**Background**

Builders of oil-filled distribution transformers need a bushing insulator that takes one high-voltage lead out through the earthed tank cover. They fit it with standard DIN 42531 metalwork and gaskets (20 Nf 250), which they buy elsewhere. We sell the bare insulator, 30,000 a year.

We are an electrical ceramics works with clay preparation, pressing, casting and shaping shops, glazing lines, kilns, grinding and a high-voltage test field. Outside suppliers offer resins, silicone, cement, metal castings and rubber.

**Goals**

- Serve a 24 kV system: 125 kV impulse, 55 kV dry and 50 kV wet.
- Creepage of at least 16 mm per kV (384 mm), for light pollution.
- At least 220 mm of air between live and earthed metal.
- Survive a 1,000 N side pull on test, 80 mm above the insulator's top.
- Hold oil at 1 bar.
- Be exchangeable from above, with the cover in place.
- Works cost under 14 euros.

**Constraints**

- Outdoors, from −35 °C, with oil up to 100 °C.
- At most 350 mm above the cover, 90 mm below its top face and 175 mm wide. Mass at most 6 kg, for lifting by hand.
- Cover: 4 to 8 mm thick, with a 78 mm hole. Four M10 studs on a 123 mm circle reach 55 mm above it.
- Flange gasket: 4 mm thick, squeezed to about 3 mm.
- Clamping pieces under a fixing ring press down from a radius of 44.5 mm outwards. Stud nuts are tightened to 15 Nm.
- Terminal: M12 bolt drawn up from below, with a 28 mm head. Above the head, two ribs 18.5 mm across, 4 mm wide and 10 mm high must stop it turning. The bolt clamps 35 mm of body between head and cap, with its nut at 13 Nm.
- Clear bore for head and lead: at least 33 mm.
- Top seal: a rubber ring made for a 90° conical seat with a 34 mm mouth, under a 50 mm cap.

# The design

**What the body has to do**

The bolt carries the current. The body insulates, holds the terminal up and gives two gaskets something to seal on. Three loads matter:

- Side pull: 1,000 N acts 80 mm above the top and bends the body where the cover clamps it.
- Cap nut: 13 Nm on M12 gives about 13 / (0.2 × 0.012) = 5.4 kN, which squeezes the porcelain between bolt head and cap. Even if only the ring outside the keyways bears, 25 to 28 mm across, that is 43 MPa, against several hundred in compression.
- Oil: 1 bar is small beside these.

**Fired clay against resin and silicone**

A cast epoxy body of this bulk takes about 2 litres, or some 3.7 kg of filled resin. At 3 to 4 euros a kilo that is most of the 14 euros before any moulding, and its surface ages in sun and rain. Silicone sheds on a glass-fibre tube are lighter, but need bonded metal ends and a second supplier. Quartz porcelain, grade C110, is cheap by the kilo, stands weather and hot oil, and is our own trade.

It has two costs. It is weak in tension, breaking at about 50 MPa in bending when unglazed, and fired sizes stray by up to 3%. The fits to the cover hole, the studs and the bolt head are checked for that spread.

**One body through the cover**

A two-piece body, clamped from above and below the cover, would give short, easy pieces. It also needs a hand inside the tank at every exchange and adds a joint at the most stressed place electrically. I choose one piece, with everything below the collar small enough to lift out through the hole.

The body is 381 mm long: 302 mm above the collar's underside and 79 mm below it. With the gasket squeezed to 3 mm, it stands 305 mm above the cover and reaches 76 mm below its top face.

**Three sheds**

Two sheds could do the creepage. Drawn at 169 mm, so that they stay within 175 mm when fired large, they give about 435 mm. But their rims reach 47 mm out from the core, where they sag more easily in the kiln and chip more easily in handling, and there are only two dry undersides for the wet test. A fourth shed adds about 0.6 kg, which brings the body close to 6 kg for creepage that nobody asked for.

Three sheds of 155, 151 and 147 mm, at 87 mm pitch, sit between these. Their tops slope 25°, and 18° on the top one, so rain runs off. Each rim is 15 mm thick and fully round, and hangs 2 mm below the flat underside as a drip bead, which keeps water from creeping inwards.

Along the surface from the top edge to the clamps I count 120 mm over neck and top shed, 143 and 145 mm over the other two with their lengths of core, and 47 mm down to the clamp: 455 mm.

**The core just above the collar**

The core tapers from 77 to 74 mm round a 35 mm bore. The core's worst bending is where the collar's 5 mm root fillet runs out, about 350 mm below the pull. There the section modulus is about 42,000 mm³, so the stress is 350,000 / 42,000 = 8.3 MPa. Doubled for the fillet it is still only 17 MPa.

**Wall at the earthed edge**

The spigot is 73.5 mm across, which leaves 19 mm of wall. Beside the lower edge of an 8 mm cover it is still about 18 mm. If the porcelain took the whole 125 kV impulse, it would see 125 / 18 = 7 kV/mm on average and 125 / (17.5 × ln(35.5 / 17.5)) = 10 kV/mm at the bore, against about 20 kV/mm for this grade. It should flash over outside before it punctures.

Below the spigot, five closed round ribs at 13 mm pitch make the surface path under oil about a fifth longer than a plain stem.

**Centring and clamping on the cover**

Over the glaze the spigot is about 74 mm, so it has 2 mm all round in the 78 mm hole. The 106 mm collar, glazed too, has 3.3 mm to the studs. Fired 3% large, these gaps are 0.9 and 1.7 mm; fired small, 3.2 and 4.9 mm. The spigot therefore always touches first and the collar never bears on a stud.

The collar is 24 mm high at its rim, with a 15° shoulder that drains outwards. At the worst offset and smallest firing, the clamp noses still have about 4 mm of collar under them, its rounded edge included.

Four nuts at 15 Nm give about 30 kN. If only half reaches the collar, it holds 15 kN × 50 mm = 750 Nm against the 382 Nm of the side pull.

**Bolt, keyways and an unbroken seat**

The bore is 35 mm, so it stays above 33 mm when fired small. It ends at a shoulder 35 mm below the top, where the bolt head bears. Above that, a 15 mm throat passes the M12 thread.

Two half-round keyways, 22 mm across and 6 mm wide, take the bolt's ribs. Running them right through would be simpler to cut, but they would break into the lower part of the conical seat and leave the rubber two gaps to bridge. They stop 12 mm above the shoulder, which clears the 10 mm ribs and leaves at least 10 mm of plain throat under the seat. Their roots and ends are round and their edges in the throat have 2 mm radii, because sharp corners start cracks.

**Turned soft, fired once, ground on one face**

Slip casting would need a large stock of plaster moulds for 120 pieces a day, and walls of about 20 mm cast slowly. We extrude a hollow blank instead and turn it leather-hard, inside and out. That asks for a shape round about one axis, a bore open at both ends and generous fillets. The keyways are the one exception, cut green with a ball-ended tool up through the bore.

The piece is dried slowly, glazed brown and fired once, standing on its flat foot. Foot, bore, seat and gasket face stay bare.

Cost decides the finishing. Only the collar's underside is diamond-ground, because a flat gasket cannot follow a warped face. A groove 3 mm wide beside the spigot gives the wheel its run-out, and leaves a flat face from 80.4 to 100 mm across. The conical seat stays as fired: its angle survives shrinkage, the rubber follows it and the nut takes up the length.

**How the builder fits it**

We supply no fittings. The builder:

1. joins the lead to the bolt and slides on the fibre washer;
2. centres the flange gasket on the hole;
3. lowers the body while drawing the bolt up into the keyways;
4. fits ring gasket, cap and nut loosely;
5. tightens the clamps crosswise;
6. fills with oil, bleeds the air at the top, then tightens the cap nut and adds the terminal nuts.

**Check against the brief**

- Impulse, dry and wet voltages: to be tested.
- Creepage: met, 455 mm against 384 mm; about 437 mm when fired small and clamped off centre.
- Air clearance: met, against 220 mm: 250 mm from the top to the stud tips, 241 mm when fired small.
- Side pull: the core has ample margin; the throat is to be tested. With a neck 41 mm across at the top, I estimate 54 MPa there if the throat takes the whole moment, above the material's 50. The neck is therefore 48 mm across, which still fits under the 50 mm cap when fired large. The wall at the top of the throat is then 17.8 mm instead of 14.3 mm. If the stress falls in step with the wall, it is 54 × 14.3 / 17.8 = 43 MPa, or 28 MPa if the preloaded bolt head shares the moment. The margin is thin, and leaves out small firing and the nut's preload in the seat. The stress must be worked out with both, and samples pulled, before release. If either fails, the throat must be reshaped, as the cap leaves the neck no room to grow.
- Oil at 1 bar: the walls are ample, as the core sees 0.1 × (37² + 17.5²) / (37² − 17.5²) = 0.16 MPa; the seals are to be tested.
- Temperature: the material suits; thermal shock is to be tested.
- Exchange from above: met. The spigot is 76.1 mm at its largest, in a 78 mm hole. The oil must be lowered first.
- Room: met. At most 314 mm above the cover (350 allowed), 78 mm below its top face (90) and 160 mm wide (175).
- Clear bore: met, 33.9 mm when fired small, against 33 mm.
- Bolt ribs: they enter the keyways, but with little room at their upper corners when the piece is fired small; to be tested. At 18.5 mm across they cannot turn in a throat of at most 15.5 mm, but whether the keyway flanks bear the nut's 13 Nm needs a test too.
- Mass: met. Just over 2 litres at about 2.5 kg a litre is 5.1 kg, against 6 kg.
- Volume: 30,000 a year suits turning from extruded blanks.
- Cost: not costed. Plain clay, one firing, one ground face and no metal parts serve it, but materials, labour, firing and scrap must be summed against the 14 euros before release.

Weak spots I accept:

- The length strays from about 370 to 392 mm, so a builder who wants 380 to 390 mm must have pieces sorted.
- A cover with a 74 mm hole takes only pieces fired under size.
- The creepage suits light pollution only.

One I do not accept: standing on its 58 mm foot, the piece tips at about 8° and needs support in store, or 5 kg of porcelain may land on someone. It must therefore be kept in a crate that holds it by the collar, in store and on the road. The crate isn't in the model yet and must be designed before release: the spigot is to drop through an 80 mm hole in a raised board, and a split board to close over the collar's shoulder. This adds to the packing cost.

design.py (build123d, millimetres) builds the pieces and their assembly, and ends with product, the parts list, where each made piece names the folder of its shop programs. Its other words: bodies: what moves as one, the first standing still; order: each copy with the way it comes from, and how far; stands: false if it is held, hung or bolted down; mounted: what a wall, door or bench holds; part_of: the larger machine; yearly: how many are made in a year; spec: the ratings, loads, sizes and flows of such a product; tools: tool points with their payload.

FILE: design.py
from math import asin, cos, degrees, radians, sin, tan

from build123d import *


HEIGHT = 381
CORE_FOOT_D, CORE_TOP_D = 77, 74
NECK_D, NECK_TAPER, NECK_FLARE_R, NECK_EDGE_R = 48, 8, 36, 3  # stays under the 50 cap when fired 3% large

# Sheds, from the lowest up; heights are to the middle of the rim.
SHED_DS, SHED_SLOPES = (155, 151, 147), (25, 25, 18)
SHED_Z, SHED_PITCH = 160, 87
TOP_SHED_Z = SHED_Z + (len(SHED_DS) - 1) * SHED_PITCH
RIM_R, ROOT_R, UNDER_R = 7.5, 15, 6
DRIP, DRIP_R = 2, 5  # each rim hangs below its underside as a drip bead

# Collar: takes the DIN 42531 clamping pieces, inside four M10 studs on a 123 circle.
COLLAR_D, COLLAR_Z, COLLAR_H, COLLAR_SLOPE = 106, 79, 24, 15
COLLAR_EDGE_R, COLLAR_ROOT_R = 3, 5
RELIEF_R, RELIEF_LIP_R = 1.5, 0.5  # run-out for the wheel that grinds the gasket face

# Stem: its spigot centres the collar in the 78 cover hole of DIN 42531, clear of the studs.
STEM_D = 68
SPIGOT_D, SPIGOT_EDGE_R = 73.5, 3  # 74 over the glaze
RIBS, RIB_PITCH, RIB_R, GROOVE_R = 5, 13, 5, 2.5

# Inside: takes the DIN 42531 M12 bolt D and ring gasket J.
SEAT_D, SEAT_ANGLE, THROAT_D = 34, 90, 15
SEAT_LIP_R, SEAT_BLEND_R = 1.5, 3
BORE_D = 35  # stays over the standard's 33 when fired 3% small
THROAT_L = 35  # down to the shoulder that the bolt's head bears on
BORE_EDGE_R = 1.5  # at the shoulder and where the lead enters
SHOULDER_Z = HEIGHT - THROAT_L
KEYWAY_SPAN, KEYWAY_W = 22, 6  # for the two ribs that stop the bolt turning
KEYWAY_L = 12  # blind, up from the shoulder: clears the 10 high ribs and leaves the seat whole
LEAD_IN_R, KEYWAY_EDGE_R = 1.5, 2  # where the bolt and its ribs enter
TERMINAL_H = 80  # the line pulls on the bolt this far above the porcelain


def corner(sketch, r, z):
    """The corner of a half section that lies nearest to radius r and height z."""
    return sketch.vertices().sort_by_distance((r, z))[0]


def make_insulator():
    with BuildPart() as insulator:
        with BuildSketch(Plane.XZ) as half:
            # Core and neck
            neck_foot = NECK_D / 2 + (HEIGHT - TOP_SHED_Z) * tan(radians(NECK_TAPER))
            Polygon((0, COLLAR_Z), (CORE_FOOT_D / 2, COLLAR_Z), (CORE_TOP_D / 2, TOP_SHED_Z),
                    (neck_foot, TOP_SHED_Z), (NECK_D / 2, HEIGHT), (0, HEIGHT), align=None)
            fillet(corner(half, NECK_D / 2, HEIGHT), NECK_EDGE_R)

            # Sheds: a round rim, a flat underside and a cone that is tangent to the rim
            for i, d in enumerate(SHED_DS):
                r, z, slope = d / 2 - RIM_R, SHED_Z + i * SHED_PITCH, radians(SHED_SLOPES[i])
                under, apex = z - RIM_R + DRIP, z + RIM_R / cos(slope) + r * tan(slope)
                with Locations((r, z)):
                    Circle(RIM_R)
                Polygon((0, under), (r, under), (r + RIM_R * sin(slope), z + RIM_R * cos(slope)), (0, apex), align=None)
                fillet(corner(half, r - RIM_R, under), DRIP_R)
                fillet(corner(half, CORE_TOP_D / 2, under), UNDER_R)
                root = corner(half, neck_foot, apex - neck_foot * tan(slope))
                fillet(root, NECK_FLARE_R if z == TOP_SHED_Z else ROOT_R)

            # Collar: a sloping shoulder for the clamps above, the gasket face below
            r, z = COLLAR_D / 2, COLLAR_Z + COLLAR_H
            Polygon((0, COLLAR_Z), (r, COLLAR_Z), (r, z), (0, z + r * tan(radians(COLLAR_SLOPE))), align=None)
            fillet([corner(half, r, z), corner(half, r, COLLAR_Z)], COLLAR_EDGE_R)
            fillet(corner(half, CORE_FOOT_D / 2, z), COLLAR_ROOT_R)
            with Locations((SPIGOT_D / 2 + RELIEF_R, COLLAR_Z)):
                Circle(RELIEF_R, mode=Mode.SUBTRACT)
            fillet(corner(half, SPIGOT_D / 2 + 2 * RELIEF_R, COLLAR_Z), RELIEF_LIP_R)
        revolve(axis=Axis.Z)

        # Stem: round ribs and grooves; the last flank runs out to the spigot
        flank = degrees(asin(RIB_PITCH / 2 / (RIB_R + GROOVE_R)))
        foot = (STEM_D / 2 - RIB_R, 0)
        with BuildSketch(Plane.XZ) as stem:
            with BuildLine():
                arc = Line((0, 0), foot)
                for i in range(RIBS):
                    arc = JernArc(arc @ 1, arc % 1, RIB_R, 2 * flank if i else 90 + flank)
                    arc = JernArc(arc @ 1, arc % 1, GROOVE_R, -2 * flank)
                cone = PolarLine(arc @ 1, SPIGOT_D / 2 - (arc @ 1).X, 90 - flank, length_mode=LengthMode.HORIZONTAL)
                Polyline(cone @ 1, (SPIGOT_D / 2, COLLAR_Z), (0, COLLAR_Z), (0, 0))
            make_face()
            fillet(corner(stem, SPIGOT_D / 2, (cone @ 1).Y), SPIGOT_EDGE_R)
        revolve(axis=Axis.Z)

        # Bore, up to the shoulder
        with BuildSketch():
            Circle(BORE_D / 2)
        extrude(amount=SHOULDER_Z, mode=Mode.SUBTRACT)
        fillet(insulator.edges(Select.LAST).filter_by(GeomType.CIRCLE), BORE_EDGE_R)

        # Gasket seat: an unbroken funnel that blends into the throat
        with Locations((0, 0, HEIGHT)):
            CounterSinkHole(THROAT_D / 2, SEAT_D / 2, counter_sink_angle=SEAT_ANGLE)
        *_, blend, lip = insulator.edges(Select.LAST).filter_by(GeomType.CIRCLE).sort_by(Axis.Z)
        fillet(blend, SEAT_BLEND_R)
        fillet(lip, SEAT_LIP_R)

        # Keyways: two half-round flutes with ball ends, their edges rounded
        with BuildPart(mode=Mode.PRIVATE) as flute:
            Cylinder(KEYWAY_W / 2, KEYWAY_L, rotation=(0, 0, 180), align=(Align.CENTER, Align.CENTER, Align.MIN))
            fillet(flute.edges().sort_by(Axis.Z)[-1], KEYWAY_W / 2)
        with Locations((0, 0, SHOULDER_Z)), PolarLocations((KEYWAY_SPAN - KEYWAY_W) / 2, 2):
            add(flute.part, mode=Mode.SUBTRACT)
        throat = insulator.faces().sort_by_distance((0, 0, SHOULDER_Z + KEYWAY_L + 1))[0]
        fillet(throat.edges().filter_by_position(Axis.Z, SHOULDER_Z + 1, SHOULDER_Z + KEYWAY_L + 1), KEYWAY_EDGE_R)

        # Lead-in, all round the mouth of throat and keyways
        shoulder = insulator.faces().filter_by(Plane.XY).sort_by_distance((0, 0, SHOULDER_Z))[0]
        fillet(shoulder.inner_wires()[0].edges(), LEAD_IN_R)
    return insulator.part


if __name__ == "__main__":
    assembly = Compound(children=[
        Location((0, 0, 0)) * make_insulator(),  # Insulator-1
    ])

product = {
    "name": "Porcelain transformer bushing insulator, DIN 42531 20 Nf 250",
    "yearly": 30000,
    "part_of": "oil-filled distribution transformer",
    "pieces": {"Insulator": {"folder": "insulator", "material": "porcelain", "finish": "#321417 gloss glaze"}},
    "stands": False, "mounted": ["Insulator-1"],  # in use the transformer builder's clamps hold its collar to the tank cover
    "bodies": {"porcelain": ["Insulator-1"]},
    "order": [{"put": ["Insulator-1"]}],
    "spec": {
        "size": [max(SHED_DS), max(SHED_DS), HEIGHT], "grams": 5100,
        # Ratings of the fitted bushing in its tank: the bolt carries the current, not the porcelain
        "volts": 24000, "amps": 250, "hz": 50, "ka": 6.25, "bil_kv": 125, "cooling": "ONAN",
        "mates": [["Insulator-1", "bushing 24/250", [0, 0, COLLAR_Z], [0, 0, 1]]],
        "swap": {"pull": [0, 0, 1], "grip": "Insulator-1", "live": False, "tools": True},
        "loads": [{"on": "Insulator-1", "newtons": 1000, "way": [1, 0, 0], "at": [0, 0, HEIGHT + TERMINAL_H]},  # cantilever test
                  {"on": "Insulator-1", "newtons": 5400, "way": [0, 0, -1], "at": [0, 0, HEIGHT]},  # cap nut at 13 Nm, which squeezes only from seat to shoulder
                  {"in": "Insulator-1", "bar": 1}],
        # Oil fills the bore and air bleeds out at the top; in service the ring gasket shuts that end
        "flows": [{"of": "mineral oil", "bar": 1, "in": [0, 0, 5], "out": [0, 0, HEIGHT - 5], "bore": 13}],
    },
}
